Our group studies how the grease and cams in record-player cue levers wear, and we're still flicking levers by hand. Please design a two-station, motor-driven life tester with its own controller. We'll build ten a year for our own labs. People will keep trying other levers, so whatever fits the specimen should be easy to remake. It has to run unattended to a preset count on 220 V, drawing no more than 60 W. Bench space is 550 mm wide and 500 mm deep including plugs, with a shelf 350 mm up. Keep it under 14 kg. The controller front must fit a 19-inch rack, four units high (482.6 mm wide, slots 465.1 x 133.35 mm apart), in case we move it on to a rack shelf with open space above.

The lever is tested upright. Its round body is 13 mm across, with a 14.5 mm collar whose underside sits 1 mm above the centre of a 3 mm cross shaft. A 2 mm steel rod, 52 mm long, leaves that shaft 13 mm from the body's centre, at 50 degrees to the shaft. It swings 46 degrees, about evenly either side of upright, and takes up to 0.05 N m. Move it as a finger does: push, let go, push back, without scratching the chrome. Sturdier levers will need 8 N at the point of contact. Speed should go up to 360 degrees a second, with end positions set on the machine.

If a cue lever seizes, its station must stop without bending the rod. A stop button must halt both drives and keep the counts, and nothing may restart by itself after a power cut. Small screws and drops of oil will land on top, and they mustn't reach the electronics. It shouldn't make the bench drum either.

---

**What the lever asks of the drive**

The rod sets the geometry. It leaves the shaft at 50 degrees, so a pusher working 36.5 mm behind the body's axis meets it 28 mm from the axis of rotation. There 8 N needs 8 x 0.028 = 0.22 N m. The cue lever needs only 0.05 N m.

The harder case is a seized lever. The rod is then bent over 28 / sin 50° = 36.5 mm. At 0.4 N m it would see 14.3 N x 36.5 mm / 0.785 mm³ = 665 MPa and stay bent. The drive must therefore be strong for some specimens and deliberately weak for this one.

**Fixture on top of the controller**

A rack front is 483 mm wide. A 150 mm fixture beside it makes 633 mm, over the 550 mm allowed. In front of a controller that is 440 mm deep over handles and plugs, a 124 mm fixture makes 564 mm, over 500. So the fixture stands on the lid, on a loose 15 mm foam sheet that separates the motors from the sheet metal. Unfastened, it could slide off when the controller is carried, so four M4 studs welded to the lid hold it. Each passes through a rubber bush in the base, which keeps metal from metal.

The two axes are 105 mm apart. The rods sweep about 41 mm from their axes, which leaves more than 20 mm between the stations.

**Two pins with a gap between them**

A close fork round the rod would drive it both ways but never let go. Instead, each hub carries two radial pins 90 degrees apart, with the rod between them. At the 28 mm radius, the cap and the rod's 2.6 mm grip take up about 24 of those 90 degrees, so the lever is free for about 66 degrees of each stroke. A hub stroke of 110 degrees carries it through 44 of its 46 degrees, just short of its own stops; about 112 gives the full swing. At 360 degrees a second a cycle takes 220 / 360 = 0.61 s plus ramps.

Soft PVC caps on the pins spare the chrome. The pins are 303 stainless, turned, 6 mm thick, with an M4 thread. At the motor's full 0.55 N m, more than the PLC allows, a cap would push with 20 N. It acts 27.5 mm from the hub's axis, 17 mm above the root of the 3 mm thread relief, which carries 20 x 17 / 2.65 = 128 MPa, against a yield of about 240. At the working 8 N it is 51 MPa, or 154 with a notch factor of 3, under a fatigue limit of about 240.

**Direct drive, with the torque set by current**

A size 11 stepper holds about 0.1 N m, too little for 8 N. A size 23, at 57 mm square, would outgrow the 45 mm stations. A size 17 gives 0.4 N m at 60 rpm and holds 0.55 at 2 A. Two at that current could exceed 60 W, so the PLC caps both at 1.5 A a phase. That leaves 0.3 N m, and 0.22 needs no gearing. The 20 N side load stays inside the 28 N usual for its bearings, and no outboard bearing is needed.

For the cue lever the PLC sets the driver to 0.3 A. That 15% of the current gives 0.06 N m running and 0.08 holding, or about 0.10 with detent torque. A seized rod then sees about 170 MPa, under the 235 of soft steel, and the motor slips. At 0.4 A it would see 220, with only about 6% in hand.

**Knowing where the hub is**

A hard stop for homing would block the full turn of an empty hub and could not count. A flag plate running through a slotted photo switch does both jobs. The edge at 4.6 degrees lies inside the working stroke, so every cycle crosses it out and back. A slip moves the hub at least 7.2 degrees, the PLC allows 2, and the station stops.

The flag is 2 mm thick in a 5 mm fork, with 1.5 mm each side. The switch is sunk 4.5 mm into the foot so that the caps pass 1 mm above it.

**Holding two axes in line**

Each station is a 45 x 72 x 15 mm foot, a 5 mm motor upright and a holder, all milled from 6061. An L-shaped bracket cut from one block would waste most of the block. The separate upright is flat, and its motor seat and dowel holes are cut in one set-up. Two 3 mm dowels, 37 mm apart, locate it on the foot.

The holder is a slit clamp standing on a dowel and a tongue. With 0.1 mm of side play in its slot, the tongue limits twist to about 0.35 degrees. The holder is a small separate block, so another lever of similar reach needs only another holder and new settings.

The hub is turned 6061. A 13.5 mm spacer between it and the front bearing's inner ring sets the plane of pins and flag without a gauge.

**A light case that stays dry inside**

At ten a year, laser-cut and folded sheet needs no tooling of its own. In 1.2 mm steel the lid, floor, sides and rear weigh 4.9 kg. In 2 mm they would add 3.3 kg and break the mass limit. Under the 1.9 kg fixture the lid sags less than 1 mm even if all the weight acts at its middle: 0.0135 x 19 N x 346² / 33,000 N mm = 0.9 mm. A folded bearer supports its front edge. The front panel is 3 mm 5052 aluminium.

The heat, estimated at 25 W, leaves by 45 slots behind the foam, without a fan. A tray hangs below them. The gap over its rim is 5.2 mm: 860 x 5.2 = 4,470 mm², or 1.7 times the slots' area. Its open corners drain beyond the supply, inlet and drivers.

**Electronics, stopping and leads**

Supply, PLC, relay, drivers, touchscreen and connectors are bought. Mains stays at the rear, and the front button switches 24 V. It drops a relay that cuts both drives while the PLC stays on and keeps the counts. The relay holds itself in, so returning mains leaves it open until someone presses Reset on the screen. Each station then waits for its own start key.

Each station's four motor and three sensor leads run tied over the lid to one keyed seven-pin plug. Unscrew both plugs and the four nuts on the base, and the fixture lifts off.

**Order of assembly and service**

The mounting plate is built up outside the case and screwed to the floor. Sides and front panel follow. The sides have no rear flange, so a long driver reaches the handle screws from the open back. Rear panel, wiring and lid come next.

On each station the motor is screwed on before the spacer and hub. The foot is screwed to the base before the holder covers its front screw. The holder's own screws go in from below, through holes in the base. Foam and base then go over the lid's four studs. Bushes and washers follow, and the lock nuts are turned only until they touch, so that the rubber stays soft.

**Check against the brief**

The hood asked for below isn't in the model that follows, and its release waits for it.

- Bench space: met. It is 482.6 mm wide, 440 mm deep with handles and plugs, and about 315 mm high with a rod upright. The mains cord's loop reaches a little further back, within 500; beyond its clip the cord must be led off sideways or down.
- Mass under 14 kg: met by estimate. Pieces and cables add up to about 12.4 kg. That leaves 1.6 kg for the hood. Weigh the first one.
- 8 N at the contact: met. It needs 0.22 N m and 0.3 is available under the PLC's current cap, at every hub angle.
- 360 degrees a second: met for sturdier levers, at the 60 rpm where the motor gives that torque. For the cue lever it is open: 0.3 A leaves only a fifth over its 0.05 N m, and a seized rod may not bear the blow at that speed.
- Push and let go, with ends set on the machine: met, with about 66 degrees free and taught end angles.
- Seized lever: to be tested. At 0.3 A the motor stalls at 0.10 N m, so the rod sees 220 x 0.10 / 0.13 = 170 MPa. That leaves about 28% in hand before the moving hub's inertia is counted, and the limit must be entered correctly for each specimen. What the blow adds has to be worked out, and may cost speed.
- Stop button and no self-restart: met by the relay circuit. It is not a rated emergency stop.
- 220 V: met. The supply takes 85 to 264 V.
- 60 W: not shown yet, even under the PLC's current cap. Cue levers run far below it. At 2 A a phase, with both drivers at their 1 A ceiling, the 24 V side alone could reach about 63 W. At the cap of 1.5 A, if their draw falls in step, it takes 63 - 12 = 51 W. Through a supply of 88% efficiency that is 51 / 0.88 = 58 W at the plug, too near the limit for an estimate. A meter there must confirm it, or the cap must come down: at 1.2 A the motor still gives 0.24 N m.
- Rack front: met for width, height and slots. On a shelf the rubber feet must come off, and the screw heads reach about 1 mm into the unit above and 1.7 mm into the one below, so the shelf's top must lie at least that far down.
- Preset count: not shown. The PLC program that stops each station at its number isn't in the model yet and must be written before release.
- Spills: missed at the two photo switches, which lie open in the feet, where oil and screws can reach them; each needs a cover, still to be drawn. For the case, to be tested.
- Drumming, marks on the chrome and long unattended runs: to be tested.
- Ten a year, easily remade holder: met. No made piece needs a mould or die of its own.

Known weak spots: a lever that breaks off or goes slack is not sensed, only found by inspection, and its count runs on. That stays open: each station needs a sensor on the lever itself, or the group must say whether inspection will do. The moving pins have no guard, so the need to keep fingers out is missed: a clear hood must do that, open under the shelf and stop both drives as it opens. How it opens in the 35 mm left above an upright rod, and how its switch joins the stop circuit, has to be worked out.

design.py (build123d, millimetres) builds the pieces and their assembly, and ends with product, the parts list, where each made piece names the folder of its shop programs. Its other words: bodies: what moves as one, the first standing still; joins: how the copies of a body hold; joints: a tree, each at 0 in the pose drawn; holds_by: the pair that keeps a setting, or hand, or load; followers: pushed along until they touch; cables: drawn only; order: each copy with the way it comes from, and how far; show: about six seconds of the product at work; pushed: stays until it is moved on; in_place: wound, tied or threaded where it sits; yearly: how many are made in a year; spec: the ratings, loads, sizes and flows of such a product; drives: what moves each axis; tools: tool points with their payload. Part 1 of 3:

FILE: design.py
"""Two-station stepper life tester for cue levers, standing on its 19-inch controller."""
import math

from build123d import *


# ---------------------------------------------------------------- threads and fasteners
PITCH = {3: 0.5, 4: 0.7, 5: 0.8, 6: 1.0}
CLEAR = {3: 3.4, 4: 4.5, 5: 5.5, 6: 6.6}  # clearance holes
TAP_DRILL = {3: 2.5, 4: 3.3, 5: 4.2, 6: 5.0}
CAP_HEAD = {4: (7, 3), 5: (8.5, 4), 6: (10, 5)}  # ISO 4762: head, key
PAN_HEAD = {3: (5.6, 2.4), 4: (8, 3.1)}  # ISO 7045: across, high
SUNK_HEAD = 6.72  # ISO 10642 M3
NUT = {3: (5.5, 2.4), 4: (7, 3.2)}  # ISO 4032: across flats, high
CLINCH = {3: (4.2, 6.3, 1.5), 4: (5.4, 7.9, 2)}  # shank, body, height
LOCK_WASHER = {4: (4.3, 8, 0.5), 5: (5.3, 10, 0.6)}  # DIN 6798 A: hole, across, thick
LOCK_T, WASHER_T = LOCK_WASHER[4][2], LOCK_WASHER[5][2]
PLAIN_WASHER = (4.3, 9, 0.8)  # ISO 7089 M4
STUD_L, STUD_FLANGE, STUD_FLANGE_H, STUD_NECK = 12, 5.5, 1, 2  # ISO 13918 PT M4

# ---------------------------------------------------------------- case
SHEET = 1.2
BEND_R = 1.2
BEND_ZONE = BEND_R + SHEET
RELIEF_W, RELIEF_D = 1.5, 4  # slots beside a flange, so that its corners don't tear
CASE_W, CASE_D, CASE_H = 426, 346, 175
FLOOR_Z = 10  # height of the rubber feet
LID_Z = FLOOR_Z + CASE_H
MID_Z = FLOOR_Z + CASE_H / 2
WALL_H = CASE_H - 2 * SHEET
REAR_PLAY = 0.2  # between the rear panel and each side: room for the powder coat on both
REAR_W = CASE_W - 2 * (SHEET + REAR_PLAY)  # the rear panel is a tray that goes in between the sides
FLANGE, FRONT_FLANGE = 15, 24
FLANGE_INSET = 4  # flanges end short of the corners
SCREW_EDGE = 7.5  # case screws from the edge
COVER_GAP = 0.3  # lid and floor to the front panel
LIP_W, LIP_H = 370, 12  # stiffens the floor's front edge
BEARER_W, BEARER_H, BEARER_EAR = 420, 25, (17, 42)  # carries the lid's front edge
COVER_SIDE_Y = (50, 290)
COVER_REAR_X = 170
COVER_SCREWS = [(s * (CASE_W / 2 - SCREW_EDGE), y) for s in (-1, 1) for y in COVER_SIDE_Y] + [(s * COVER_REAR_X, CASE_D - SCREW_EDGE) for s in (-1, 1)]
VENTS, VENT_PITCH, VENT_W, VENT_L, VENT_Y = 45, 7, 3, 19, 275.5
TRAY_W, TRAY_D, TRAY_H, TRAY_CORNER = 360, 70, 12, 3  # catches what falls through the lid's vents; its open corners drain beyond supply, inlet and drivers
TRAY_HOLES = [(x, y) for x in (-168, 168) for y in (-20, 20)]
TRAY_SPACER, TRAY_STUD_L = (4.3, 8, 15), 25  # the air passes over the tray's rim, through a gap of 1.7 times the vents' area
REAR_FLANGE_W = 392
REAR_SCREW_Z = 60  # above and below the middle
RUBBER_FEET = [(x, y) for x in (-185, 185) for y in (25, 300)]
STANDOFFS = [(x, y) for x in (-180, 138) for y in (45, 180, 320)]
STANDOFF_H = 10
SUPPLY_ACCESS = 8  # holes in the floor, through which the supply's screws come out
INLET_AT, EARTH_AT = (125, 14), [(180, 5), (70, 5)]  # on the rear panel, from its middle
SOCKETS_AT = [(-30, 15), (5, 15)]  # left and right station
LID_EARTH, FLOOR_EARTH, PANEL_EARTH = (70, 220), (120, 16), (160, -20)  # welded on inside, without a mark outside

PANEL_W, PANEL_H, PANEL_T, PANEL_R = 482.6, 177, 3, 1.5  # IEC 60297, four units
RACK_X, RACK_Z, RACK_SLOT = 465.1, 133.35, (10, 7)
HANDLE_X, HANDLE_SPAN, HANDLE_OUT, HANDLE_D = 205, 105, 35, 8
HANDLE_R = 10
HANDLE_TAP = 14
HANDLE_AT = [(s * HANDLE_X, t * HANDLE_SPAN / 2) for s in (-1, 1) for t in (-1, 1)]
SCREEN_AT, BUTTON_AT = (-76, -3), (120, 35.5)  # on the front panel, from its middle
PANEL_HOLE = 16.2  # for the button and the GX16 sockets

# ---------------------------------------------------------------- bought units of the controller
HMI_W, HMI_H, HMI_BEZEL, HMI_DEEP = 152, 102, 5, 37
HMI_CUT = (144, 94)
HMI_WINDOW, HMI_WINDOW_Y, HMI_WINDOW_BEVEL, HMI_LAMP = (102, 61), -2, 0.8, (65, -30)
HMI_CLAMP_X, HMI_CLAMP_Z, HMI_CLAMP_OUT = 45, -15, 5
HMI_POWER_X, HMI_PORT_X, HMI_PORT_Y = -58, -30, -5
BUTTON_D, BUTTON_HEAD, BUTTON_RING, BUTTON_FACE, BUTTON_TRAVEL = 16, 18, 14.4, 12, 2.5
BUTTON_THREAD, BUTTON_DEEP, BUTTON_TAB = 15, 26, 7
BUTTON_TABS = {"C": -4, "NO": 0, "NC": 4}  # 24 V comes in on NO, so the unused NC is never live
INLET_CUT, INLET_SCREW_X, INLET_T, INLET_DEEP, INLET_TAB = (27.5, 47.5), 20, 3, 24, 8  # IEC 60320 C14 with fuse and switch
INLET_Y, FUSE_Y, ROCKER_Y, ROCKER_TILT = -13.5, 0.3, 14, 9
INLET_PINS = [(-7, INLET_Y - 2), (7, INLET_Y - 2), (0, INLET_Y + 2)]  # live behind the fuse, neutral, earth
INLET_TABS = INLET_PINS + [(x, ROCKER_Y + y) for y in (-4.5, 4.5) for x in (-4, 4)]  # and live and neutral into and out of the switch
INLET_MOUTH = [(x, INLET_Y + y) for x, y in ((-12.3, -8.3), (12.3, -8.3), (12.3, 3.3), (7.3, 8.3), (-7.3, 8.3), (-12.3, 3.3))]
INLET_BLADE, BUTTON_BLADE = (0.8, 4.8), (0.5, 2.8)  # push-on tabs
CORD_PLUG_L = 52
CLIP_W, CLIP_T, CLIP_BEND, CLIP_HOLE, CLIP_EAR, CLIP_TAIL = 10, 1.2, 1, 4.4, 8, 5  # nylon P-clips
CLIP_LEGS = 2 * CLIP_T + 0.2
CORD_D, CLIP_AT = 7, (30, -40)  # the clip takes a pull on the cord
CLIP_SCREW = CORD_D / 2 + CLIP_EAR
GX_THREAD, GX_FRONT, GX_BACK, GX_CUP, GX_BORE, GX_PLUG_L = 16, 11.5, 7.5, 4.5, 13.2, 39  # GX16-7
GX_CABLE, GX_SLEEVE = 7, (4, 7.5, 14)  # the sleeve is stretched over the 4.2 bundle, and the closed clamp squeezes its wall by a fifth
GX_SLEEVE_END, GX_PIN_R = GX_PLUG_L + 3, 3.8
GX_PINS = [(GX_PIN_R * math.cos(math.radians(a)), GX_PIN_R * math.sin(math.radians(a))) for a in range(0, 360, 60)] + [(0, 0)]
RING_T, RING_BARREL, RING_END = 0.75, 3.3, 10

# ---------------------------------------------------------------- mounting plate and what stands on it
PLATE_W, PLATE_D, PLATE_T, PLATE_Y = 390, 300, 2, 180
PLATE_Z = FLOOR_Z + SHEET + STANDOFF_H
DECK_Z = PLATE_Z + PLATE_T
SUPPLY_AT, SUPPLY_SIZE, SUPPLY_HOLES = (22, 272), (129, 97, 30), (105, 77)
SUPPLY_STEP, SUPPLY_PITCH, SUPPLY_POLES, SUPPLY_POLE_Y, SUPPLY_POLE_Z = 17, 9.5, 7, -12.25, 17
FLEX_D, FLEX_CORE, FLEX_R, FLEX_FAN, FLEX_RISE = 5.3, 2, 16, 10.5, 70  # live and neutral run in one sheath, which ends FLEX_FAN before the supply
FLEX_AT = (SUPPLY_AT[0] + SUPPLY_SIZE[0] / 2 + FLEX_FAN, SUPPLY_AT[1] + SUPPLY_POLE_Y + (SUPPLY_POLES - 2) / 2 * SUPPLY_PITCH)  # between the last two poles
FLEX_RUN = INLET_AT[0] - FLEX_AT[0]
FLEX_CLIP_D, FLEX_CLIP_X, FLEX_POST_H = 5, FLEX_AT[0] + 6, 15  # a P-clip on a post squeezes that end of the sheath
FLEX_POST = (FLEX_CLIP_X, FLEX_AT[1] + FLEX_CLIP_D / 2 + CLIP_EAR)
DRIVERS_AT = [(-110, 245), (-110, 295)]
DRIVER_L, DRIVER_W, DRIVER_H, DRIVER_HOLES, DRIVER_FOOT, DRIVER_PLUG_H = 118, 34, 75.5, 112, 3, 12
DRIVER_SIGNAL = [-40 + 3.81 * k for k in range(6)]  # PUL+, PUL-, DIR+, DIR-; ENA+ and ENA- stay open, which enables the driver
DRIVER_POWER = [14 + 5.08 * k for k in range(6)]  # 0 V, 24 V, A+, A-, B+, B-
DRIVER_BUS, BUS_PLUG, BUS_D = [(-10, -12), (4, -12)], (12, 8, 14), 3.5  # RS-485 in and out, RJ45
RAIL_AT, RAIL_L, RAIL_HOLES, RAIL_W, RAIL_H = (-90.5, 90), 205, 150, 35, 7.5  # EN 60715
TERMINALS, TERMINAL_W, TERMINAL_L, TERMINAL_H, TERMINAL_ENTRY = 12, 6.2, 42, 47, 26
STOP_W, STOP_H = 9, 32
RELAY_W, RELAY_L, RELAY_H, RELAY_CAN = 27, 78, 42, (21, 28, 36)
RELAY_POLES, RELAY_TIERS = [6.4 * (1.5 - k) for k in range(4)], (20, 32)  # front: 14 to 44 above, 12 to 42 below; rear: 11 to 41 above, coil A1 and A2 below
PLC_W, PLC_L, PLC_H, PLC_ENTRY, PLC_BUS_X = 70, 90, 80, 36, 20
PLC_POLES = {name: 5.08 * (k - 5.5) for k, name in enumerate(("24V", "0V", "S/S", "COM", "Y4", "X2", "Y0", "Y1", "Y2", "Y3", "X0", "X1"))}
RAIL_ROW = (STOP_W, TERMINALS * TERMINAL_W, RELAY_W, STOP_W, PLC_W, STOP_W)  # face to face, so that every unit is shut in between two end stops
ROW_X = [RAIL_AT[0] - sum(RAIL_ROW) / 2 + sum(RAIL_ROW[:k]) + width / 2 for k, width in enumerate(RAIL_ROW)]
TERMINALS_X, RELAY_X, PLC_X, STOPS_X = ROW_X[1], ROW_X[2], ROW_X[4], (ROW_X[0], ROW_X[3], ROW_X[5])
DUCT_L, DUCT_W, DUCT_H, DUCT_WALL, DUCT_HOLES = 300, 40, 40, 1.5, 250
DUCT_SLOTS, DUCT_PITCH, DUCT_SLOT_W, DUCT_SLOT_Z = 29, 10, 6, 7
SIGNAL_DUCT, EARTH_DUCT = (-20, 180), (172, 180)
BOARD_AT, BOARD_W, BOARD_D, BOARD_T, BOARD_HOLE = (80, 95), 130, 56, 1.6, 3.2
BOARD_HOLES = [(x, y) for x in (-60, 0, 60) for y in (-23, 9)]
BOARD_Z = DECK_Z + STANDOFF_H
BLOCK_PITCH, BLOCK_Y = 5.08, 21.5
BLOCKS = {"J1": (-59, 2), "J2": (-47, 4), "J3": (-25, 2), "J4": (-13, 4), "J5": (9, 4), "J6": (31, 3), "J7": (48, 3)}  # first pole, poles
SUPPLY_SCREWS = [(SUPPLY_AT[0] + s * SUPPLY_HOLES[0] / 2, SUPPLY_AT[1] + t * SUPPLY_HOLES[1] / 2) for s in (-1, 1) for t in (-1, 1)]
BOARD_POSTS = [(BOARD_AT[0] + x, BOARD_AT[1] + y) for x, y in BOARD_HOLES]
DRIVER_SCREWS = [(x + s * DRIVER_HOLES / 2, y) for x, y in DRIVERS_AT for s in (-1, 1)]
RAIL_SCREWS = [(RAIL_AT[0] + s * RAIL_HOLES / 2, RAIL_AT[1]) for s in (-1, 1)]
DUCT_SCREWS = [(SIGNAL_DUCT[0] + s * DUCT_HOLES / 2, SIGNAL_DUCT[1]) for s in (-1, 1)] + [(EARTH_DUCT[0], EARTH_DUCT[1] + s * DUCT_HOLES / 2) for s in (-1, 1)]
PLATE_NUTS = DRIVER_SCREWS + RAIL_SCREWS + DUCT_SCREWS

# ---------------------------------------------------------------- fixture
FOAM_W, FOAM_D, FOAM_T, FOAM_R, FOAM_AT, FOAM_TURN = 250, 236, 15, 2, (-7, 127), -1
FIXTURE_AT = (2, 55, LID_Z + FOAM_T)  # middle of the base plate's lower front edge
BASE_W, BASE_D, BASE_T, BASE_CHAMFER = 150, 105, 15, 0.5
HOLD_AT = [(x, y) for x in (-20, 20) for y in (12, 93)]  # studs on the lid hold the base plate, between the stations
HOLD_STUD_L, HOLD_ROOM = 40, 10  # the foam's holes are wide enough for a sheet that lies askew
BUSH_BORE, BUSH_D, BUSH_L, BUSH_FLANGE, BUSH_FLANGE_H = 4.3, 8, 12, 12, 3  # rubber, so that the studs don't carry the motors' hum into the lid
HOLD_WASHER, HOLD_NUT = (4.3, 12, 1), (7, 5)  # ISO 7093 M4; DIN 985 M4: across flats, high
# A station is measured from under its axis, at the front edge of its foot.
FOOT_W, FOOT_D, FOOT_T, FOOT_CHAMFER = 45, 72, 15, 0.7
FOOT_LEFT = -21
FOOT_RIGHT = FOOT_LEFT + FOOT_W
FOOT_MID = FOOT_LEFT + FOOT_W / 2
STATION_X = (-BASE_W / 2 - FOOT_LEFT, BASE_W / 2 - FOOT_RIGHT)
AXIS_H = 59
FOOT_SCREWS = [(-5.5, 11.5), (-5.5, 39.5)]
FOOT_BORE, FOOT_BORE_DEEP = 11, 6.5
UPRIGHT_T, UPRIGHT_H, UPRIGHT_BORE, UPRIGHT_CHAMFER = 5, 80, 22.1, 0.4
UPRIGHT_LIFT = 0.3  # its lower edge stays clear of the base plate
UPRIGHT_FIX_Z, UPRIGHT_TAP = 7, 12.5
UPRIGHT_SCREWS = [(FOOT_MID + s * 12, UPRIGHT_FIX_Z) for s in (-1, 1)]
UPRIGHT_DOWELS = [(FOOT_MID + s * 18.5, UPRIGHT_FIX_Z) for s in (-1, 1)]  # they put the motor's axis on the camshaft's
UPRIGHT_DOWEL, UPRIGHT_DOWEL_IN, UPRIGHT_DOWEL_DRILL, UPRIGHT_PRESS, UPRIGHT_SLIP = (3, 10), 6, 7, 2.98, 3.03
HOLDER_Y, HOLDER_D, HOLDER_H = 9.5, 24, 45
HOLDER_LEFT, HOLDER_RIGHT, LEG_T, HEAD_T, HOLDER_FILLET = -8.5, 15.5, 7, 10.5, 1.5
LEG_X = HOLDER_RIGHT - LEG_T / 2
BORE_D, BORE_Y, BORE_CHAMFER, GROOVE_D, SLIT_W = 13, 14.5, 0.3, 5, 0.5
GROOVE_Z = AXIS_H - FOOT_T
CLAMP_Y, CLAMP_Z = 4.5, 38.5  # 1 N m holds a specimen; the wall behind the bore stays elastic at 3
TONGUE_L, TONGUE_W, TONGUE_IN, TONGUE_CHAMFER, LEG_GAP = 23, 6.4, 1.5, 0.3, 0.2  # the leg stands on a tongue, which clocks it about its dowel
TONGUE_SLOT = (TONGUE_L + 0.4, TONGUE_W + 0.1)  # in the foot, under the leg
LEG_SCREW_Y, LEG_TAP = (4.5, 19.5), 11.5
LEG_BORE, LEG_BORE_DEEP = 8, 7  # under the foot
ACCESS_HOLES = [(s + LEG_X, HOLDER_Y + y) for s in STATION_X for y in LEG_SCREW_Y]  # the holder screws go in through the base
DOWEL_D, DOWEL_L, DOWEL_IN, DOWEL_DRILL, DOWEL_PRESS, DOWEL_SLIP = 4, 20, 8, 10.5, 3.98, 4.03
LOCK_Z = FOOT_T / 2
DRILL_PAST = 2.5  # blind holes are drilled this far past their thread

# NEMA 17 motor; its frame has z along the shaft, from the flange, and y up.
MOTOR_S, MOTOR_L, MOTOR_HOLES, PILOT_D, PILOT_H = 42.3, 47, 31, 22, 2
CAP_FRONT, CAP_REAR, CAP_CORNER, STACK_CORNER, CAP_LUG = 8, 9, 4.5, 7, 1.5
STACK_L = MOTOR_L - CAP_FRONT - CAP_REAR
SHAFT_D, SHAFT_L, FLAT_L, FLAT_R, SHAFT_CENTRE = 5, 24, 15, 2, 2
ROTOR_D, AIR_GAP, ROTOR_TEETH, MAGNET_D, MAGNET_T = 26, 0.1, 50, 23, 2
POLES, POLE_W, POLE_TEETH, SHOE_R, YOKE_AF = 8, 4.2, 6, 14.5, 36
COIL_R, COIL_W, COIL_END, FRAME_T, CAP_RECESS = (15, 17.5), 10.5, 3, 0.8, 4
BEARING_D, BEARING_W, BEARING_Z, WAVE_T = 16, 5, (-6.5, -44.5), 0.6  # 625
TIE_SEAT, TIE_L = -44.5, 40
LEAD_Z = -41

HUB_D, HUB_T, HUB_Z, HUB_BORE, HUB_CHAMFER = 25, 10, 12, 5.02, 0.3
SPACER_Z = BEARING_Z[0] + BEARING_W  # the hub is pushed home on a spacer, which stands on the front bearing's inner ring
SPACER_D, SPACER_BORE, SPACER_L, SPACER_CHAMFER = 7.5, 5.1, HUB_Z - SPACER_Z, 0.2
HUB_ANGLES = (82, 78)  # first pin of the left and the right station
PIN_ANGLES, PIN_Z = (0, -90), 4.5  # the lever crosses the caps where their domes begin
PIN_SEAT, PIN_SPOT, PIN_SOCKET, PIN_SOCKET_DEEP = 12, 8, 4.1, 3.8  # the thread begins further in than the flag screw's hole
PIN_D, PIN_L, PIN_THREAD, PIN_RELIEF, PIN_SLOT = 6, 18.5, 9, (3, 1.5), (1, 1.5)
SET_ANGLE, SET_Z = 135, HUB_T / 2  # the set screw on the shaft's flat, opposite the pins
CAP_D, CAP_MOUTH, CAP_L, CAP_BORE = 9, 8, 17.5, 5.8
FLAG_D, FLAG_T, FLAG_BORE, FLAG_W, FLAG_REACH, FLAG_ANGLE = 30, 2, 5.2, 9, 38, 280
SLOT_R, SLOT_W, SLOT_ARC = 10, 3.4, 150
FLAG_HOLES = (0, 45)
FLAG_TAP, FLAG_DRILL = 5.1, 6
HUB_RANGE = [-180, 180]  # empty; with a specimen the end angles are taught
STROKE = (-3, 107)  # the taught end angles for this specimen

SENSOR_AT = (4.5, FOOT_D + UPRIGHT_T - HUB_Z - HUB_T - FLAG_T / 2)  # the flag runs through the middle of the fork
SENSOR_W, SENSOR_FORK, SENSOR_H, SENSOR_GAP, SENSOR_BODY, SENSOR_BACK = 13, 6.4, 15.5, 5, 6.5, -11.3
SENSOR_HOLES, SENSOR_EARS = 19, 26
SENSOR_SINK, SENSOR_TAP = 4.5, 6.5  # sunk so far that the caps pass 1 over the fork
SENSOR_SEAT_R = 3
SENSOR_SEAT = [(-18, 24, 14, 2.8), (-5.5, 17, 14, SENSOR_SINK), (0, 7, 31, SENSOR_SINK)]  # pockets for plug, body and ears: middle, width, length, depth
SENSOR_Z = FOOT_T - SENSOR_SINK
BEAM_DROP = AXIS_H - (SENSOR_Z + SENSOR_H - 2.2)  # of the light beam under the axis
BEAM_ANGLE = 270 + math.degrees(math.atan(SENSOR_AT[0] / BEAM_DROP))
HOME_EDGE = round(BEAM_ANGLE + math.degrees(math.asin(FLAG_W / 2 / math.hypot(SENSOR_AT[0], BEAM_DROP))) - FLAG_ANGLE, 1)  # where a hub that turns clockwise darkens the beam
HOME_BACK = 3  # homing backs off so far past that edge
SENSOR_SCREWS = [(SENSOR_AT[0], SENSOR_AT[1] + s * SENSOR_HOLES / 2) for s in (-1, 1)]
SENSOR_PINS = [2.54 * (k - 1.5) for k in range(4)]  # 24 V, light-on (left open), signal, 0 V
SENSOR_WIRED = [SENSOR_PINS[k] for k in (0, 2, 3)]
SENSOR_PIN_Z, SENSOR_PLUG_L, SLEEVE_L, SLEEVE_RISE = 4, 11, 13, 14

# The specimen is measured from where its camshaft crosses its own axis.
CUE_D, CUE_COLLAR, CUE_BOTTOM, CUE_TOP, CUE_SEAM, CUE_ROOM = 13, 14.5, -10, 19, 14, 10.8
CUE_SHAFT, CUE_STUB, CUE_KNEE, CUE_BEND, CUE_ROD, CUE_GRIP = 3, 12, 13, 50, (2, 52), (2.6, 25)
CUE_ANGLE = 66
CUE_SWING, CUE_LIFT = 46, 2.6
CAM_R, CAM_NOSE, CAM_ANGLE = 4, 1, 12
REST_PATH, REST_W, REST_Z, REST_T, PAD_T = ((-0.5, 2.5), (-2.5, -15), (-10.5, -29)), 6.5, 21, 1.2, 0.8

WIRE_D, BUNDLE_D = 1.4, 3.6
CONTACT_GRIP = 0.04  # a plug's contacts are this much narrower than their blades

UP = (Align.CENTER, Align.CENTER, Align.MIN)
DOWN = (Align.CENTER, Align.CENTER, Align.MAX)
CUT = Mode.SUBTRACT


def polar(r, angle):
    return r * math.cos(math.radians(angle)), r * math.sin(math.radians(angle))


def radial(angle, r, z):
    """A plane that faces outward from the z axis, r away from it."""
    return Plane((*polar(r, angle), z), x_dir=(0, 0, 1), z_dir=(*polar(1, angle), 0))


def blind_tap(m, depth, drilled):
    """The room of a blind tapped hole below z = 0: thread, core hole and drill point."""
    core = TAP_DRILL[m] / 2
    with BuildPart() as room:
        with BuildSketch(Plane.XZ):
            Polygon((0, 0), (0, -drilled - core * math.tan(math.radians(20))), (core, -drilled), (core, -depth), (m / 2, -depth), (m / 2, 0), align=None)
        revolve(axis=Axis.Z)
    return room.part


# ================================================================ fixture, made
def make_base_plate():
    with BuildPart() as base:
        with BuildSketch():
            Rectangle(BASE_W, BASE_D, align=(Align.CENTER, Align.MIN))
        extrude(amount=BASE_T)
        chamfer(base.edges().filter_by(Axis.Z, reverse=True), BASE_CHAMFER)
        with Locations(*[(s + x, y, BASE_T) for s in STATION_X for x, y in FOOT_SCREWS]):
            Hole(6 / 2)
        with Locations(*[(x, y, BASE_T) for x, y in HOLD_AT]):
            Hole(BUSH_D / 2)
        with Locations(*[(x, y, BASE_T) for x, y in ACCESS_HOLES]):
            Hole(LEG_BORE / 2)
    return base.part


def make_foot():
    with BuildPart() as foot:
        with BuildSketch():
            with Locations((FOOT_MID, FOOT_D / 2)):
                Rectangle(FOOT_W, FOOT_D)
        extrude(amount=FOOT_T)
        chamfer(foot.edges().group_by(Axis.Z)[-1].sort_by(Axis.Y)[:3], FOOT_CHAMFER)
        with Locations(*[(x, y, FOOT_T) for x, y in FOOT_SCREWS]):
            CounterBoreHole(CLEAR[6] / 2, FOOT_BORE / 2, FOOT_BORE_DEEP)
        for x, width, length, depth in SENSOR_SEAT:
            with BuildSketch(Plane.XY.offset(FOOT_T)):
                with Locations((SENSOR_AT[0] + x, SENSOR_AT[1])):
                    RectangleRounded(width, length, SENSOR_SEAT_R)
            extrude(amount=-depth, mode=CUT)
        with BuildSketch(Plane.XY.offset(FOOT_T)):
            with Locations((LEG_X, HOLDER_Y + HOLDER_D / 2)):
                SlotOverall(*TONGUE_SLOT, rotation=90)
        extrude(amount=-TONGUE_IN, mode=CUT)
        with Locations(*[(x, y, SENSOR_Z) for x, y in SENSOR_SCREWS]):
            add(blind_tap(3, SENSOR_TAP, SENSOR_TAP + DRILL_PAST), mode=CUT)
        with Locations(*[Plane((LEG_X, HOLDER_Y + y, 0), z_dir=(0, 0, -1)) for y in LEG_SCREW_Y]):  # holder screws
            CounterBoreHole(CLEAR[4] / 2, LEG_BORE / 2, LEG_BORE_DEEP)
        with Locations((LEG_X, HOLDER_Y + HOLDER_D / 2, FOOT_T)):
            Hole(DOWEL_SLIP / 2)
        with Locations(Plane((FOOT_RIGHT, HOLDER_Y + HOLDER_D / 2, LOCK_Z), z_dir=(1, 0, 0))):  # locks the holder's dowel
            Cylinder(3 / 2, FOOT_RIGHT - LEG_X, align=DOWN, mode=CUT)
        with Locations(*[Plane((x, FOOT_D, z), z_dir=(0, 1, 0)) for x, z in UPRIGHT_SCREWS]):
            add(blind_tap(5, UPRIGHT_TAP, UPRIGHT_TAP + DRILL_PAST), mode=CUT)
        with Locations(*[Plane((x, FOOT_D, z), z_dir=(0, 1, 0)) for x, z in UPRIGHT_DOWELS]):
            Cylinder(UPRIGHT_PRESS / 2, UPRIGHT_DOWEL_DRILL, align=DOWN, mode=CUT)
    return foot.part


def make_upright():
    """Lies with its motor face on z = 0, about the axis."""
    with BuildPart() as upright:
        with BuildSketch():
            with Locations((FOOT_MID, UPRIGHT_H - AXIS_H)):
                Rectangle(FOOT_W, UPRIGHT_H - UPRIGHT_LIFT, align=(Align.CENTER, Align.MAX))
            Circle(UPRIGHT_BORE / 2, mode=CUT)  # NEMA 17 pilot
        extrude(amount=UPRIGHT_T)
        chamfer(upright.edges().filter_by(GeomType.CIRCLE), UPRIGHT_CHAMFER)
        with GridLocations(MOTOR_HOLES, MOTOR_HOLES, 2, 2):
            Hole(CLEAR[3] / 2)
        with Locations(*[(x, z - AXIS_H) for x, z in UPRIGHT_SCREWS]):
            Hole(CLEAR[5] / 2)
        with Locations(*[(x, z - AXIS_H) for x, z in UPRIGHT_DOWELS]):
            Hole(UPRIGHT_SLIP / 2)
    return upright.part


def make_holder():
    leg, neck = HOLDER_RIGHT - LEG_T, HOLDER_H - HEAD_T
    with BuildPart() as holder:
        with BuildSketch(Plane.XZ) as outline:
            Polygon((leg, LEG_GAP), (HOLDER_RIGHT, LEG_GAP), (HOLDER_RIGHT, HOLDER_H), (HOLDER_LEFT, HOLDER_H), (HOLDER_LEFT, neck), (leg, neck), align=None)
            fillet(outline.vertices().sort_by_distance((leg, neck, 0))[0], HOLDER_FILLET)
            with Locations((0, (GROOVE_Z + HOLDER_H + GROOVE_D) / 2)):  # clears the specimen's camshaft
                SlotCenterToCenter(HOLDER_H + GROOVE_D - GROOVE_Z, GROOVE_D, rotation=90, mode=CUT)
        extrude(amount=-HOLDER_D)
        with BuildSketch(Plane.XY.offset(-TONGUE_IN)):
            with Locations((LEG_X, HOLDER_D / 2)):
                SlotOverall(TONGUE_L, TONGUE_W, rotation=90)
        extrude(amount=TONGUE_IN + LEG_GAP)
        chamfer(holder.edges().group_by(Axis.Z)[0], TONGUE_CHAMFER)
        with Locations((0, BORE_Y, HOLDER_H)):
            CounterSinkHole(BORE_D / 2, BORE_D / 2 + BORE_CHAMFER, counter_sink_angle=90)
        with Locations((0, BORE_Y / 2, neck)):
            Box(SLIT_W, BORE_Y, HEAD_T, align=UP, mode=CUT)
        with Locations(Plane((0, CLAMP_Y, CLAMP_Z), z_dir=(1, 0, 0))):
            Cylinder(4 / 2, HOLDER_RIGHT, align=UP, mode=CUT)
            Cylinder(CLEAR[4] / 2, -HOLDER_LEFT, align=DOWN, mode=CUT)
        with Locations(*[Plane((LEG_X, y, -TONGUE_IN), z_dir=(0, 0, -1)) for y in LEG_SCREW_Y]):
            add(blind_tap(4, LEG_TAP, LEG_TAP + DRILL_PAST), mode=CUT)
        with Locations((LEG_X, HOLDER_D / 2, -TONGUE_IN)):
            Cylinder(DOWEL_PRESS / 2, DOWEL_DRILL, align=UP, mode=CUT)
    return holder.part


def make_hub():
    """The first pin points along x; the flag plate lies on the upper face."""
    with BuildPart() as hub:
        with BuildSketch():
            Circle(HUB_D / 2)
            Circle(HUB_BORE / 2, mode=CUT)
        extrude(amount=HUB_T)
        chamfer(hub.edges().filter_by(GeomType.CIRCLE), HUB_CHAMFER)
        with Locations(*[radial(a, PIN_SEAT, PIN_Z) for a in PIN_ANGLES]):  # spot faces for the pins' shoulders
            Cylinder(PIN_SPOT / 2, 1, align=UP, mode=CUT)
            Cylinder(PIN_SOCKET / 2, PIN_SOCKET_DEEP, align=DOWN, mode=CUT)
            Cylinder(4 / 2, PIN_SEAT, align=DOWN, mode=CUT)
        with Locations(radial(SET_ANGLE, 0, SET_Z)):
            Cylinder(4 / 2, HUB_D, align=UP, mode=CUT)
        with Locations(*[(*polar(SLOT_R, a), HUB_T) for a in FLAG_HOLES]):
            Cylinder(3 / 2, FLAG_TAP, align=DOWN, mode=CUT)
            Cylinder(TAP_DRILL[3] / 2, FLAG_DRILL, align=DOWN, mode=CUT)
    return hub.part


def make_hub_spacer():
    with BuildPart() as spacer:
        with BuildSketch():
            Circle(SPACER_D / 2)
            Circle(SPACER_BORE / 2, mode=CUT)
        extrude(amount=SPACER_L)
        chamfer(spacer.edges().filter_by(GeomType.CIRCLE), SPACER_CHAMFER)
    return spacer.part


def flag_outline():
    with BuildSketch() as outline:
        Circle(FLAG_D / 2)
        Rectangle(FLAG_REACH, FLAG_W, align=(Align.MIN, Align.CENTER))
        fillet(outline.vertices().filter_by(lambda v: v.X > 0), 1)
        Circle(FLAG_BORE / 2, mode=CUT)
        SlotArc(Edge.make_circle(SLOT_R, start_angle=180 - SLOT_ARC / 2, end_angle=180 + SLOT_ARC / 2), SLOT_W, mode=CUT)
    return outline.sketch


def make_flag_plate():
    with BuildPart() as flag:
        extrude(flag_outline(), amount=FLAG_T)
    return flag.part


def make_pin():
    with BuildPart() as pin:
        Cylinder(PIN_D / 2, PIN_L - PIN_D / 2, align=UP)
        with Locations((0, 0, PIN_L - PIN_D / 2)):
            Sphere(PIN_D / 2, arc_size1=0, align=UP)
        Cylinder(PIN_RELIEF[0] / 2, PIN_RELIEF[1], align=DOWN)
        with Locations((0, 0, -PIN_RELIEF[1])):
            Cylinder(4 / 2, PIN_THREAD - PIN_RELIEF[1], align=DOWN)
        chamfer(pin.edges().sort_by(Axis.Z)[0], 0.5)
        with Locations((0, 0, PIN_L)):  # for a screwdriver
            Box(PIN_D, *PIN_SLOT, align=DOWN, mode=CUT)
    return pin.part


def make_foam_sheet():
    with BuildPart() as foam:
        with BuildSketch():
            RectangleRounded(FOAM_W, FOAM_D, FOAM_R)
            with Locations(*[(FIXTURE_AT[0] + x - FOAM_AT[0], FIXTURE_AT[1] + y - FOAM_AT[1]) for x, y in HOLD_AT]):
                Circle(HOLD_ROOM / 2, mode=CUT)
        extrude(amount=FOAM_T)
    return foam.part


# ================================================================ case, made; sheets lie with their outer face on z = 0
def flange(at, inward, width, height):
    """A bend and its leg; at is the middle of its outer corner."""
    along = Vector(*inward, 0)
    with BuildPart() as leg:
        with BuildSketch(Plane((*at, 0), x_dir=along, z_dir=along.cross(Vector(0, 0, 1)))):
            with Locations((BEND_ZONE, BEND_ZONE)):
                Circle(BEND_ZONE)
                Circle(BEND_R, mode=CUT)
            Rectangle(BEND_ZONE, BEND_ZONE, align=Align.MIN, mode=Mode.INTERSECT)
            with Locations((0, BEND_ZONE)):
                Rectangle(SHEET, height - BEND_ZONE, align=Align.MIN)
        extrude(amount=width / 2, both=True)
    return leg.part


def cover_outline():
    """What lid and floor have in common."""
    with BuildSketch() as outline:
        with Locations((0, COVER_GAP)):
            Rectangle(CASE_W, CASE_D - COVER_GAP, align=(Align.CENTER, Align.MIN))
        fillet(outline.vertices(), 1)
        with Locations(*COVER_SCREWS):
            Circle(CLEAR[3] / 2, mode=CUT)
        with Locations((0, VENT_Y)), GridLocations(VENT_PITCH, 0, VENTS, 1):
            Rectangle(VENT_W, VENT_L, mode=CUT)
    return outline.sketch


def floor_outline():
    with BuildSketch() as outline:
        add(cover_outline())
        with Locations((0, COVER_GAP)):
            Rectangle(LIP_W, BEND_ZONE, align=(Align.CENTER, Align.MIN), mode=CUT)
        with Locations(*[(s * (LIP_W + RELIEF_W) / 2, COVER_GAP) for s in (-1, 1)]):
            Rectangle(RELIEF_W, RELIEF_D, align=(Align.CENTER, Align.MIN), mode=CUT)
        with Locations(*SUPPLY_SCREWS):
            Circle(SUPPLY_ACCESS / 2, mode=CUT)
        with Locations(*RUBBER_FEET):
            Circle(CLINCH[4][0] / 2, mode=CUT)
        with Locations(*STANDOFFS):
            Circle(CLEAR[4] / 2, mode=CUT)
    return outline.sketch


# Flanges: middle of the outer corner, the way to the web, width, height, and holes (along it, height, diameter).
FLOOR_FLANGES = [((0, COVER_GAP), (0, 1), LIP_W, LIP_H, [])]
# The sides have no rear flange, so a straight driver reaches the handle screws from the open back.
SIDE_FLANGES = [
    ((0, 0), (1, 0), WALL_H - 2 * FLANGE_INSET, FRONT_FLANGE, [(s * HANDLE_SPAN / 2, CASE_W / 2 - HANDLE_X, CLEAR[5]) for s in (-1, 1)]),
    *[((CASE_D / 2, s * WALL_H / 2), (0, -s), CASE_D - 2 * FLANGE_INSET, FLANGE, [(y - CASE_D / 2, SCREW_EDGE, CLINCH[3][0]) for y in COVER_SIDE_Y]) for s in (-1, 1)]]
REAR_FLANGES = [
    *[((s * REAR_W / 2, 0), (-s, 0), WALL_H - 2 * FLANGE_INSET, FLANGE, [(t * REAR_SCREW_Z, SCREW_EDGE, CLINCH[3][0]) for t in (-1, 1)]) for s in (-1, 1)],
    *[((0, s * WALL_H / 2), (0, -s), REAR_FLANGE_W, FLANGE, [(t * COVER_REAR_X, SCREW_EDGE, CLINCH[3][0]) for t in (-1, 1)]) for s in (-1, 1)]]
BEARER_FLANGES = [((0, WALL_H / 2), (0, -1), REAR_FLANGE_W, FLANGE, [])]
TRAY_FLANGES = [
    *[((s * TRAY_W / 2, 0), (-s, 0), TRAY_D - 2 * TRAY_CORNER, TRAY_H, []) for s in (-1, 1)],
    *[((0, s * TRAY_D / 2), (0, -s), TRAY_W - 2 * TRAY_CORNER, TRAY_H, []) for s in (-1, 1)]]


def folded(web, flanges):
    with BuildPart() as sheet:
        extrude(web, amount=SHEET)
        for at, inward, width, height, holes in flanges:
            add(flange(at, inward, width, height))
            for along, up, d in holes:
                with Locations(Plane((at[0] + along * abs(inward[1]), at[1] + along * abs(inward[0]), up), z_dir=(*inward, 0))):
                    Cylinder(d / 2, SHEET, align=UP, mode=CUT)
    return sheet.part


def make_lid():
    with BuildPart() as lid:
        extrude(cover_outline(), amount=SHEET)
    return lid.part


def tray_outline():
    with BuildSketch() as outline:
        Rectangle(TRAY_W - 2 * BEND_ZONE, TRAY_D - 2 * BEND_ZONE)
        with Locations(*TRAY_HOLES):
            Circle(CLEAR[5] / 2, mode=CUT)  # a size up, for the scatter of welded studs
    return outline.sketch


def make_vent_tray():
    return folded(tray_outline(), TRAY_FLANGES)


def bearer_outline():
    """Hangs by its ears on the upper handle screws."""
    with BuildSketch() as outline:
        with Locations((0, WALL_H / 2)):
            Rectangle(BEARER_W, BEARER_H, align=(Align.CENTER, Align.MAX))
            with GridLocations(BEARER_W - BEARER_EAR[0], 0, 2, 1):
                Rectangle(*BEARER_EAR, align=(Align.CENTER, Align.MAX))
        fillet(outline.vertices(), 2)
        with Locations((0, WALL_H / 2)):
            Rectangle(REAR_FLANGE_W, 2 * BEND_ZONE, mode=CUT)
            with GridLocations(REAR_FLANGE_W + RELIEF_W, 0, 2, 1):
                Rectangle(RELIEF_W, 2 * RELIEF_D, mode=CUT)
        with Locations(*[(x, y) for x, y in HANDLE_AT if y > 0]):
            Circle(CLEAR[5] / 2, mode=CUT)
    return outline.sketch


def make_lid_bearer():
    return folded(bearer_outline(), BEARER_FLANGES)


def make_floor():
    return folded(floor_outline(), FLOOR_FLANGES)


def side_outline():
    with BuildSketch() as outline:
        with Locations((BEND_ZONE, 0)):
            Rectangle(CASE_D - BEND_ZONE, WALL_H - 2 * BEND_ZONE, align=(Align.MIN, Align.CENTER))
        with Locations((CASE_D - SCREW_EDGE, 0)), GridLocations(0, 2 * REAR_SCREW_Z, 1, 2):
            Circle(CLEAR[3] / 2, mode=CUT)
    return outline.sketch


def make_side():
    return folded(side_outline(), SIDE_FLANGES)


def rear_outline():
    with BuildSketch() as outline:
        RectangleRounded(REAR_W - 2 * BEND_ZONE, WALL_H, 1)
        with GridLocations(0, WALL_H, 1, 2):
            Rectangle(REAR_FLANGE_W, 2 * BEND_ZONE, mode=CUT)
        with GridLocations(REAR_FLANGE_W + RELIEF_W, WALL_H, 2, 2):
            Rectangle(RELIEF_W, 2 * RELIEF_D, mode=CUT)
        with Locations(INLET_AT):
            RectangleRounded(*INLET_CUT, 1.5, mode=CUT)
            with GridLocations(2 * INLET_SCREW_X, 0, 2, 1):
                Circle(CLEAR[3] / 2, mode=CUT)
        with Locations(*SOCKETS_AT):
            Circle(PANEL_HOLE / 2, mode=CUT)
        with Locations((CLIP_AT[0], CLIP_AT[1] + CLIP_SCREW)):
            Circle(CLINCH[4][0] / 2, mode=CUT)
    return outline.sketch


def make_rear_panel():
    return folded(rear_outline(), REAR_FLANGES)


def front_outline():
    with BuildSketch() as outline:
        RectangleRounded(PANEL_W, PANEL_H, PANEL_R)
        with GridLocations(RACK_X, RACK_Z, 2, 2):
            SlotOverall(*RACK_SLOT, mode=CUT)
        with Locations(*HANDLE_AT):
            Circle(CLEAR[5] / 2, mode=CUT)
        with Locations(SCREEN_AT):
            RectangleRounded(*HMI_CUT, 1.5, mode=CUT)
        with Locations(BUTTON_AT):
            Circle(PANEL_HOLE / 2, mode=CUT)
    return outline.sketch


def make_front_panel():
    with BuildPart() as panel:
        extrude(front_outline(), amount=PANEL_T)
    return panel.part


def make_handle():
    half = HANDLE_SPAN / 2
    with BuildPart() as handle:
        with BuildLine(Plane.YZ):
            FilletPolyline((-half, 0), (-half, HANDLE_OUT), (half, HANDLE_OUT), (half, 0), radius=HANDLE_R)
        with BuildSketch():
            with Locations((0, -half)):
                Circle(HANDLE_D / 2)
        sweep()
        with Locations(*[Plane((0, s * half, 0), z_dir=(0, 0, -1)) for s in (-1, 1)]):
            add(blind_tap(5, HANDLE_TAP, HANDLE_TAP + DRILL_PAST), mode=CUT)
    return handle.part


def plate_outline():
    with BuildSketch() as outline:
        with Locations((0, PLATE_Y)):
            RectangleRounded(PLATE_W, PLATE_D, 4)
        with Locations(*STANDOFFS, FLEX_POST):
            Circle(CLEAR[4] / 2, mode=CUT)
        with Locations(*SUPPLY_SCREWS, *BOARD_POSTS):
            Circle(CLEAR[3] / 2, mode=CUT)
        with Locations(*PLATE_NUTS):
            Circle(CLINCH[4][0] / 2, mode=CUT)
    return outline.sketch


def make_mounting_plate():
    with BuildPart() as plate:
        extrude(plate_outline(), amount=PLATE_T)
    return plate.part


def make_interface_board():
    with BuildPart() as board:
        with BuildSketch():
            Rectangle(BOARD_W, BOARD_D)
            with Locations(*BOARD_HOLES):
                Circle(BOARD_HOLE / 2, mode=CUT)
        extrude(amount=BOARD_T)
    return board.part


# ================================================================ stepper motor, bought
def motor_section(corner):
    with BuildSketch() as section:
        Rectangle(MOTOR_S, MOTOR_S)
        chamfer(section.vertices(), corner)
    return section.sketch


def cap_lugs():
    """The corners of an end cap reach over the stack and centre it."""
    return motor_section(CAP_CORNER) - motor_section(STACK_CORNER)


def octagon(across):
    with BuildSketch() as section:
        RegularPolygon(across / 2, POLES, major_radius=False, rotation=180 / POLES)
    return section.sketch


def make_motor_front_cap():
    with BuildPart() as cap:
        extrude(motor_section(CAP_CORNER), amount=-CAP_FRONT)
        extrude(Pos(0, 0, -CAP_FRONT) * cap_lugs(), amount=-CAP_LUG)
        Cylinder(PILOT_D / 2, PILOT_H, align=UP)
        extrude(Pos(0, 0, -CAP_FRONT) * octagon(YOKE_AF + 2), amount=CAP_RECESS, mode=CUT)
        with Locations((0, 0, BEARING_Z[0])):
            Cylinder(BEARING_D / 2 + 2, BEARING_W, align=UP)
            Cylinder(BEARING_D / 2, BEARING_W, align=UP, mode=CUT)
        Hole(9 / 2)
        with GridLocations(MOTOR_HOLES, MOTOR_HOLES, 2, 2):
            Hole(3 / 2)
    return cap.part


def make_motor_rear_cap():
    with BuildPart() as cap:
        extrude(Pos(0, 0, -MOTOR_L) * motor_section(CAP_CORNER), amount=CAP_REAR)
        extrude(Pos(0, 0, CAP_REAR - MOTOR_L) * cap_lugs(), amount=CAP_LUG)
        extrude(Pos(0, 0, CAP_REAR - MOTOR_L) * octagon(YOKE_AF + 2), amount=-CAP_RECESS, mode=CUT)
        with Locations((0, 0, BEARING_Z[1] - WAVE_T)):
            Cylinder(BEARING_D / 2 + 2, BEARING_W + WAVE_T, align=UP)
            Cylinder(BEARING_D / 2, BEARING_W + WAVE_T, align=UP, mode=CUT)
        Hole(9 / 2)
        with Locations((0, 0, TIE_SEAT)), GridLocations(MOTOR_HOLES, MOTOR_HOLES, 2, 2):
            Hole(3.2 / 2)
            Cylinder(6 / 2, CAP_REAR, align=DOWN, mode=CUT)
        with Locations((0, -MOTOR_S / 2, CAP_REAR - MOTOR_L)):  # the leads leave here
            Box(7, 7, 5, align=DOWN, mode=CUT)
    return cap.part


def make_motor_stator():
    bore = ROTOR_D / 2 + AIR_GAP
    with BuildPart() as stator:
        with BuildSketch(Plane.XY.offset(-CAP_FRONT)):
            Circle(SHOE_R)
            with PolarLocations(SHOE_R, POLES, 180 / POLES):
                Rectangle(4, 1.4, mode=CUT)
            with PolarLocations(YOKE_AF / 2 - 2, POLES):
                Rectangle(5, POLE_W)
            add(motor_section(STACK_CORNER) - octagon(YOKE_AF))
            Circle(bore, mode=CUT)
            with Locations(*[Rot(0, 0, 360 * (p / POLES + (k + 1 - POLE_TEETH / 2) / ROTOR_TEETH)) * Pos(bore, 0) for p in range(POLES) for k in range(POLE_TEETH - 1)]):
                Rectangle(1.2, 0.8, mode=CUT)
            with GridLocations(MOTOR_HOLES, MOTOR_HOLES, 2, 2):
                Circle(3.2 / 2, mode=CUT)
        extrude(amount=-STACK_L)
    return stator.part


def make_motor_coil_frame():
    with BuildPart() as frame:
        extrude(octagon(YOKE_AF + 1.6) - octagon(YOKE_AF - 0.4), amount=COIL_END + 0.5)
        with PolarLocations((SHOE_R + YOKE_AF / 2) / 2, POLES):
            Box(YOKE_AF / 2 - SHOE_R, POLE_W, FRAME_T, align=UP)
        with PolarLocations(SHOE_R, POLES):
            Box(FRAME_T, 2 * POLE_W, COIL_END, align=UP)
    return frame.part


def make_motor_coil():
    with BuildPart() as coil:
        with BuildSketch(Plane.YZ.offset(COIL_R[0])):
            RectangleRounded(COIL_W, STACK_L + 2 * COIL_END, COIL_END)
            Rectangle(POLE_W, STACK_L + 2 * FRAME_T, mode=CUT)
        extrude(amount=COIL_R[1] - COIL_R[0])
    return coil.part


def make_motor_rotor_core():
    with BuildPart() as core:
        with BuildSketch():
            Circle(ROTOR_D / 2)
            with PolarLocations(ROTOR_D / 2, ROTOR_TEETH):
                Rectangle(1.4, 0.9, mode=CUT)
            Circle(SHAFT_D / 2, mode=CUT)
        extrude(amount=(STACK_L - MAGNET_T) / 2)
    return core.part


def make_motor_shaft():
    """The flat faces +x."""
    with BuildPart() as shaft:
        with Locations((0, 0, BEARING_Z[1])):
            Cylinder(SHAFT_D / 2, SHAFT_L - BEARING_Z[1], align=UP)
        chamfer(shaft.edges().sort_by(Axis.Z)[-1], 0.3)
        with Locations((FLAT_R + 1, 0, SHAFT_L)):
            Box(2, SHAFT_D, FLAT_L, align=DOWN, mode=CUT)
        with Locations((0, 0, SHAFT_L)):  # centre hole
            CounterSinkHole(SHAFT_CENTRE / 4, SHAFT_CENTRE / 2, SHAFT_CENTRE, counter_sink_angle=60)
    return shaft.part


def make_ring(inside, outside, height):
    with BuildPart() as ring:
        Cylinder(outside / 2, height, align=UP)
        Hole(inside / 2)
    return ring.part


# ================================================================ other bought parts of the fixture
def make_red_cap():
    top = PIN_L - PIN_D / 2
    with BuildPart() as cap:
        with Locations((0, 0, top)):
            Cone(CAP_MOUTH / 2, CAP_D / 2, CAP_L - CAP_D / 2, align=DOWN)  # a dipped cap is thickest at its end
            Sphere(CAP_D / 2, arc_size1=0, align=UP)
            Cylinder(CAP_BORE / 2, CAP_L - CAP_D / 2, align=DOWN, mode=CUT)
            Sphere(CAP_BORE / 2, arc_size1=0, align=UP, mode=CUT)
    return cap.part


def make_fixture_bush():
    """Hangs in the base plate by its flange, which lies on z = 0."""
    with BuildPart() as bush:
        Cylinder(BUSH_FLANGE / 2, BUSH_FLANGE_H, align=UP)
        Cylinder(BUSH_D / 2, BUSH_L, align=DOWN)
        Hole(BUSH_BORE / 2)
    return bush.part


def make_photo_switch():
    with BuildPart() as switch:
        Box(SENSOR_FORK, SENSOR_W, SENSOR_H, align=UP)
        chamfer(switch.edges().group_by(Axis.Z)[-1].filter_by(Axis.X), 1)
        with Locations((0, 0, SENSOR_BODY)):
            Box(SENSOR_FORK, SENSOR_GAP, SENSOR_H, align=UP, mode=CUT)
        Box(-SENSOR_BACK, SENSOR_W, SENSOR_BODY, align=(Align.MAX, Align.CENTER, Align.MIN))
        Box(SENSOR_FORK, SENSOR_EARS, SENSOR_BODY, align=UP)
        with GridLocations(0, SENSOR_HOLES, 1, 2):
            Hole(3.2 / 2)
        with Locations(*[(SENSOR_BACK, y, SENSOR_PIN_Z) for y in SENSOR_PINS]):
            Box(6, 0.8, 0.4, align=(Align.MAX, Align.CENTER, Align.CENTER))
    return switch.part


def sleeve_plane(y):
    """A shrink sleeve leaves the plug, bent a little upward."""
    back, up = polar(1, SLEEVE_RISE)
    return Plane((SENSOR_BACK - SENSOR_PLUG_L + 0.5, y, SENSOR_PIN_Z), z_dir=(-back, 0, up))

def make_switch_plug():
    """With the shrink sleeves over its solder lugs."""
    with BuildPart() as plug:
        with Locations((SENSOR_BACK, 0, SENSOR_PIN_Z)):
            Box(SENSOR_PLUG_L, SENSOR_W, 4, align=(Align.MAX, Align.CENTER, Align.CENTER))
        with Locations(*[(SENSOR_BACK, y, SENSOR_PIN_Z) for y in SENSOR_PINS]):
            Box(6.5, 0.8, 0.4 - CONTACT_GRIP, align=(Align.MAX, Align.CENTER, Align.CENTER), mode=CUT)
        with Locations(*[sleeve_plane(y) for y in SENSOR_WIRED]):
            Cylinder(2.4 / 2, SLEEVE_L, align=UP)
            Cylinder(WIRE_D / 2, SLEEVE_L, align=UP, mode=CUT)
    return plug.part


def make_cable_tie():
    with BuildPart() as tie:
        Cylinder(BUNDLE_D / 2 + 0.7, 2)
        with Locations((BUNDLE_D / 2 + 1.6, 0)):
            Box(3, 3.5, 3.5)
        Hole(BUNDLE_D / 2)
    return tie.part


def make_specimen_body():
    seat = HOLDER_H - GROOVE_Z
    with BuildPart() as body:
        with Locations((0, 0, CUE_BOTTOM)):
            Cylinder(CUE_D / 2, CUE_TOP - CUE_BOTTOM, align=UP)
        chamfer(body.edges().filter_by(GeomType.CIRCLE), 0.4)
        with Locations((0, 0, seat)):
            Cylinder(CUE_COLLAR / 2, 3, align=UP)
        with Locations((0, 0, CUE_SEAM)):
            Torus(CUE_D / 2, 0.25, mode=CUT)
        with Locations((0, 0, -CUE_SHAFT)):  # room for cam and piston
            Cylinder(CUE_ROOM / 2, CUE_SEAM, align=UP, mode=CUT)
            Cylinder(5.1 / 2, CUE_TOP + CUE_SHAFT, align=UP, mode=CUT)
        Cylinder(CUE_SHAFT / 2 + 0.03, 2 * CUE_COLLAR, rotation=(90, 0, 0), mode=CUT)
    return body.part


def make_specimen_lever():
    """The camshaft lies along z and the rod leans toward x."""
    rod = Plane((0, 0, -CUE_KNEE), x_dir=(0, 1, 0), z_dir=(math.sin(math.radians(CUE_BEND)), 0, -math.cos(math.radians(CUE_BEND))))
    with BuildPart() as lever:
        with BuildSketch():  # cam
            Circle(CUE_SHAFT / 2)
            with Locations(Rot(0, 0, CAM_ANGLE - CUE_ANGLE)):
                with Locations((CAM_R / 2, 0)):
                    SlotCenterToCenter(CAM_R, 2 * CAM_NOSE)
        extrude(amount=1.5, both=True)
        with Locations((0, 0, CUE_STUB)):
            Cylinder(CUE_SHAFT / 2, CUE_STUB + CUE_KNEE + 1.5, align=DOWN)
        with Locations((0, 0, CUE_COLLAR / 2 + 0.1)):  # retaining collar
            Cylinder(4.6 / 2, 2, align=UP)
        with Locations(rod):
            Cylinder(CUE_ROD[0] / 2, CUE_ROD[1], align=UP)
        with Locations(rod.offset(CUE_ROD[1])):
            Cylinder(CUE_GRIP[0] / 2, CUE_GRIP[1], align=DOWN)
    return lever.part


def rest_outline():
    with BuildSketch() as outline:
        SlotArc(Edge.make_three_point_arc(*REST_PATH), REST_W)
        with Locations(REST_PATH[0]):  # the inner end is cut square
            Rectangle(2 * REST_W, REST_W, align=(Align.CENTER, Align.MIN), mode=CUT)
    return outline.sketch


def make_specimen_lift():
    on_cam = polar(CAM_R, CAM_ANGLE)[1] + CAM_NOSE
    with BuildPart() as lift:
        with Locations((0, 0, on_cam)):
            Cylinder(CUE_ROOM / 2 - 0.1, 3, align=UP)  # piston
            Cylinder(5 / 2, REST_Z - on_cam, align=UP)
        extrude(Pos(0, 0, REST_Z) * rest_outline(), amount=REST_T)
    return lift.part


def make_specimen_pad():
    with BuildPart() as pad:
        extrude(Pos(0, 0, REST_Z + REST_T) * rest_outline(), amount=PAD_T)
    return pad.part


# ================================================================ bought parts of the controller
def make_touchscreen():
    with BuildPart() as hmi:
        with BuildSketch():
            RectangleRounded(HMI_W, HMI_H, 3)
        extrude(amount=HMI_BEZEL)
        chamfer(hmi.edges().group_by(Axis.Z)[-1], 2.5)
        with Locations((0, HMI_WINDOW_Y, HMI_BEZEL)):
            Box(*HMI_WINDOW, 2, align=DOWN, mode=CUT)
        chamfer(hmi.faces().sort_by(Axis.Z)[-1].inner_wires()[0].edges(), HMI_WINDOW_BEVEL)
        with Locations((*HMI_LAMP, HMI_BEZEL)):
            Cylinder(1.3, 2, align=DOWN, mode=CUT)
        with BuildSketch():
            RectangleRounded(HMI_CUT[0] - 1, HMI_CUT[1] - 1, 2)
        extrude(amount=-HMI_DEEP)
        with Locations((0, 0, HMI_CLAMP_Z)), GridLocations(2 * HMI_CLAMP_X, HMI_CUT[1] - 1, 2, 2):
            Box(6, 6, 6, mode=CUT)
        with Locations((HMI_POWER_X, HMI_PORT_Y, -HMI_DEEP)):  # 24 V plug
            Box(16, 10, 10, align=DOWN)
        with Locations((HMI_POWER_X, HMI_PORT_Y, -HMI_DEEP - 10)), GridLocations(5, 0, 2, 1):
            Cylinder(1.4, 6, align=UP, mode=CUT)
        with Locations((HMI_PORT_X, HMI_PORT_Y, -HMI_DEEP)):  # serial plug
            Box(31, 13, 12, align=DOWN)
        with Locations((HMI_PORT_X, HMI_PORT_Y, -HMI_DEEP - 12)):
            Cylinder(2.2, 6, align=UP, mode=CUT)
    return hmi.part


def make_touchscreen_glass():
    with BuildPart() as glass:
        with Locations((0, HMI_WINDOW_Y, HMI_BEZEL - 2)):
            Box(*HMI_WINDOW, 1, align=UP)
    return glass.part


def make_touchscreen_lamp():
    with BuildPart() as lamp:
        with Locations((*HMI_LAMP, HMI_BEZEL)):
            Cylinder(1.3, 2, align=DOWN)
    return lamp.part


def make_screen_clamp():
    """About its screw; the lug hooks into the touchscreen's case."""
    with BuildPart() as clamp:
        Box(10, 2 * HMI_CLAMP_OUT, 8)
        with Locations((0, -HMI_CLAMP_OUT, 0)):
            Box(6, 6, 6)
        Hole(4 / 2)
    return clamp.part


def make_button_body():
    with BuildPart() as body:
        Cylinder(BUTTON_HEAD / 2, 2, align=UP)
        chamfer(body.edges().sort_by(Axis.Z)[-1], 0.8)
        Cylinder(BUTTON_D / 2, BUTTON_THREAD, align=DOWN)
        Cylinder(BUTTON_D / 2 - 1, BUTTON_DEEP, align=DOWN)
        with Locations(*[(x, 0, -BUTTON_DEEP) for x in BUTTON_TABS.values()]):
            Box(*BUTTON_BLADE, BUTTON_TAB, align=DOWN)
        with Locations((0, 0, 2)):  # sunk ring round the button
            Cylinder(BUTTON_RING / 2, 0.4, align=DOWN, mode=CUT)
        with Locations((0, 0, -0.5 - BUTTON_TRAVEL)):
            Cylinder(BUTTON_FACE / 2 + 0.1, 9, align=UP, mode=CUT)
    return body.part


def make_button():
    with BuildPart() as button:
        with Locations((0, 0, -0.5)):
            Cylinder(BUTTON_FACE / 2, 2.8, align=UP)
        fillet(button.edges().sort_by(Axis.Z)[-1], 0.25)
    return button.part


def make_hexagon(across, bore, height):
    with BuildPart() as hexagon:
        with BuildSketch():
            RegularPolygon(across / 2, 6, major_radius=False)
            Circle(bore / 2, mode=CUT)
        extrude(amount=height)
    return hexagon.part


def make_inlet():
    with BuildPart() as inlet:
        with BuildSketch():
            RectangleRounded(INLET_CUT[0] + 3.5, INLET_CUT[1] + 4, 2)
            with GridLocations(2 * INLET_SCREW_X, 0, 2, 1):
                Circle(5)
            make_hull()
        extrude(amount=INLET_T)
        with BuildSketch():
            RectangleRounded(INLET_CUT[0] - 0.4, INLET_CUT[1] - 0.4, 2.3)
        extrude(amount=-INLET_DEEP)
        with BuildSketch(Plane.XY.offset(INLET_T)):
            Polygon(*INLET_MOUTH, align=None)
        extrude(amount=-16.5, mode=CUT)
        with Locations(*[(x, y, INLET_T - 16.5) for x, y in INLET_PINS]):
            Box(2, 4, 15, align=UP)
        with Locations(*[(x, y, -INLET_DEEP) for x, y in INLET_TABS]):
            Box(*INLET_BLADE, INLET_TAB, align=DOWN)
        with Locations((0, ROCKER_Y, INLET_T)):  # the rocker's well
            Box(19.2, 13, 9, align=DOWN, mode=CUT)
        with Locations((0, 0, INLET_T)), GridLocations(2 * INLET_SCREW_X, 0, 2, 1):
            CounterSinkHole(CLEAR[3] / 2, SUNK_HEAD / 2, counter_sink_angle=90)
        with BuildSketch(Plane.XY.offset(INLET_T)):  # fuse drawer
            with Locations((0, FUSE_Y)):
                Rectangle(24, 8)
                Rectangle(23, 7, mode=CUT)
        extrude(amount=-1.5, mode=CUT)
    return inlet.part


def make_inlet_rocker():
    """About its pivot, which lies along y."""
    with BuildPart() as rocker:
        with BuildSketch(Plane.XZ):
            Polygon((-8.8, 3.2), (0, 1.8), (8.8, 3.2), (8.2, -3), (-8.2, -3), align=None)
        extrude(amount=6.3, both=True)
    return rocker.part


def make_receptacle(blade, tab):
    """Covers a tab that stands on z = 0 and points down."""
    thick, wide = blade
    with BuildPart() as receptacle:
        with BuildSketch():
            RectangleRounded(thick + 3, wide + 2, 1.2)
        extrude(amount=-tab - 10)
        Box(thick - CONTACT_GRIP, wide, tab, align=DOWN, mode=CUT)
        with Locations((0, 0, -tab)):
            Cylinder(1.1, 10, align=DOWN, mode=CUT)
    return receptacle.part
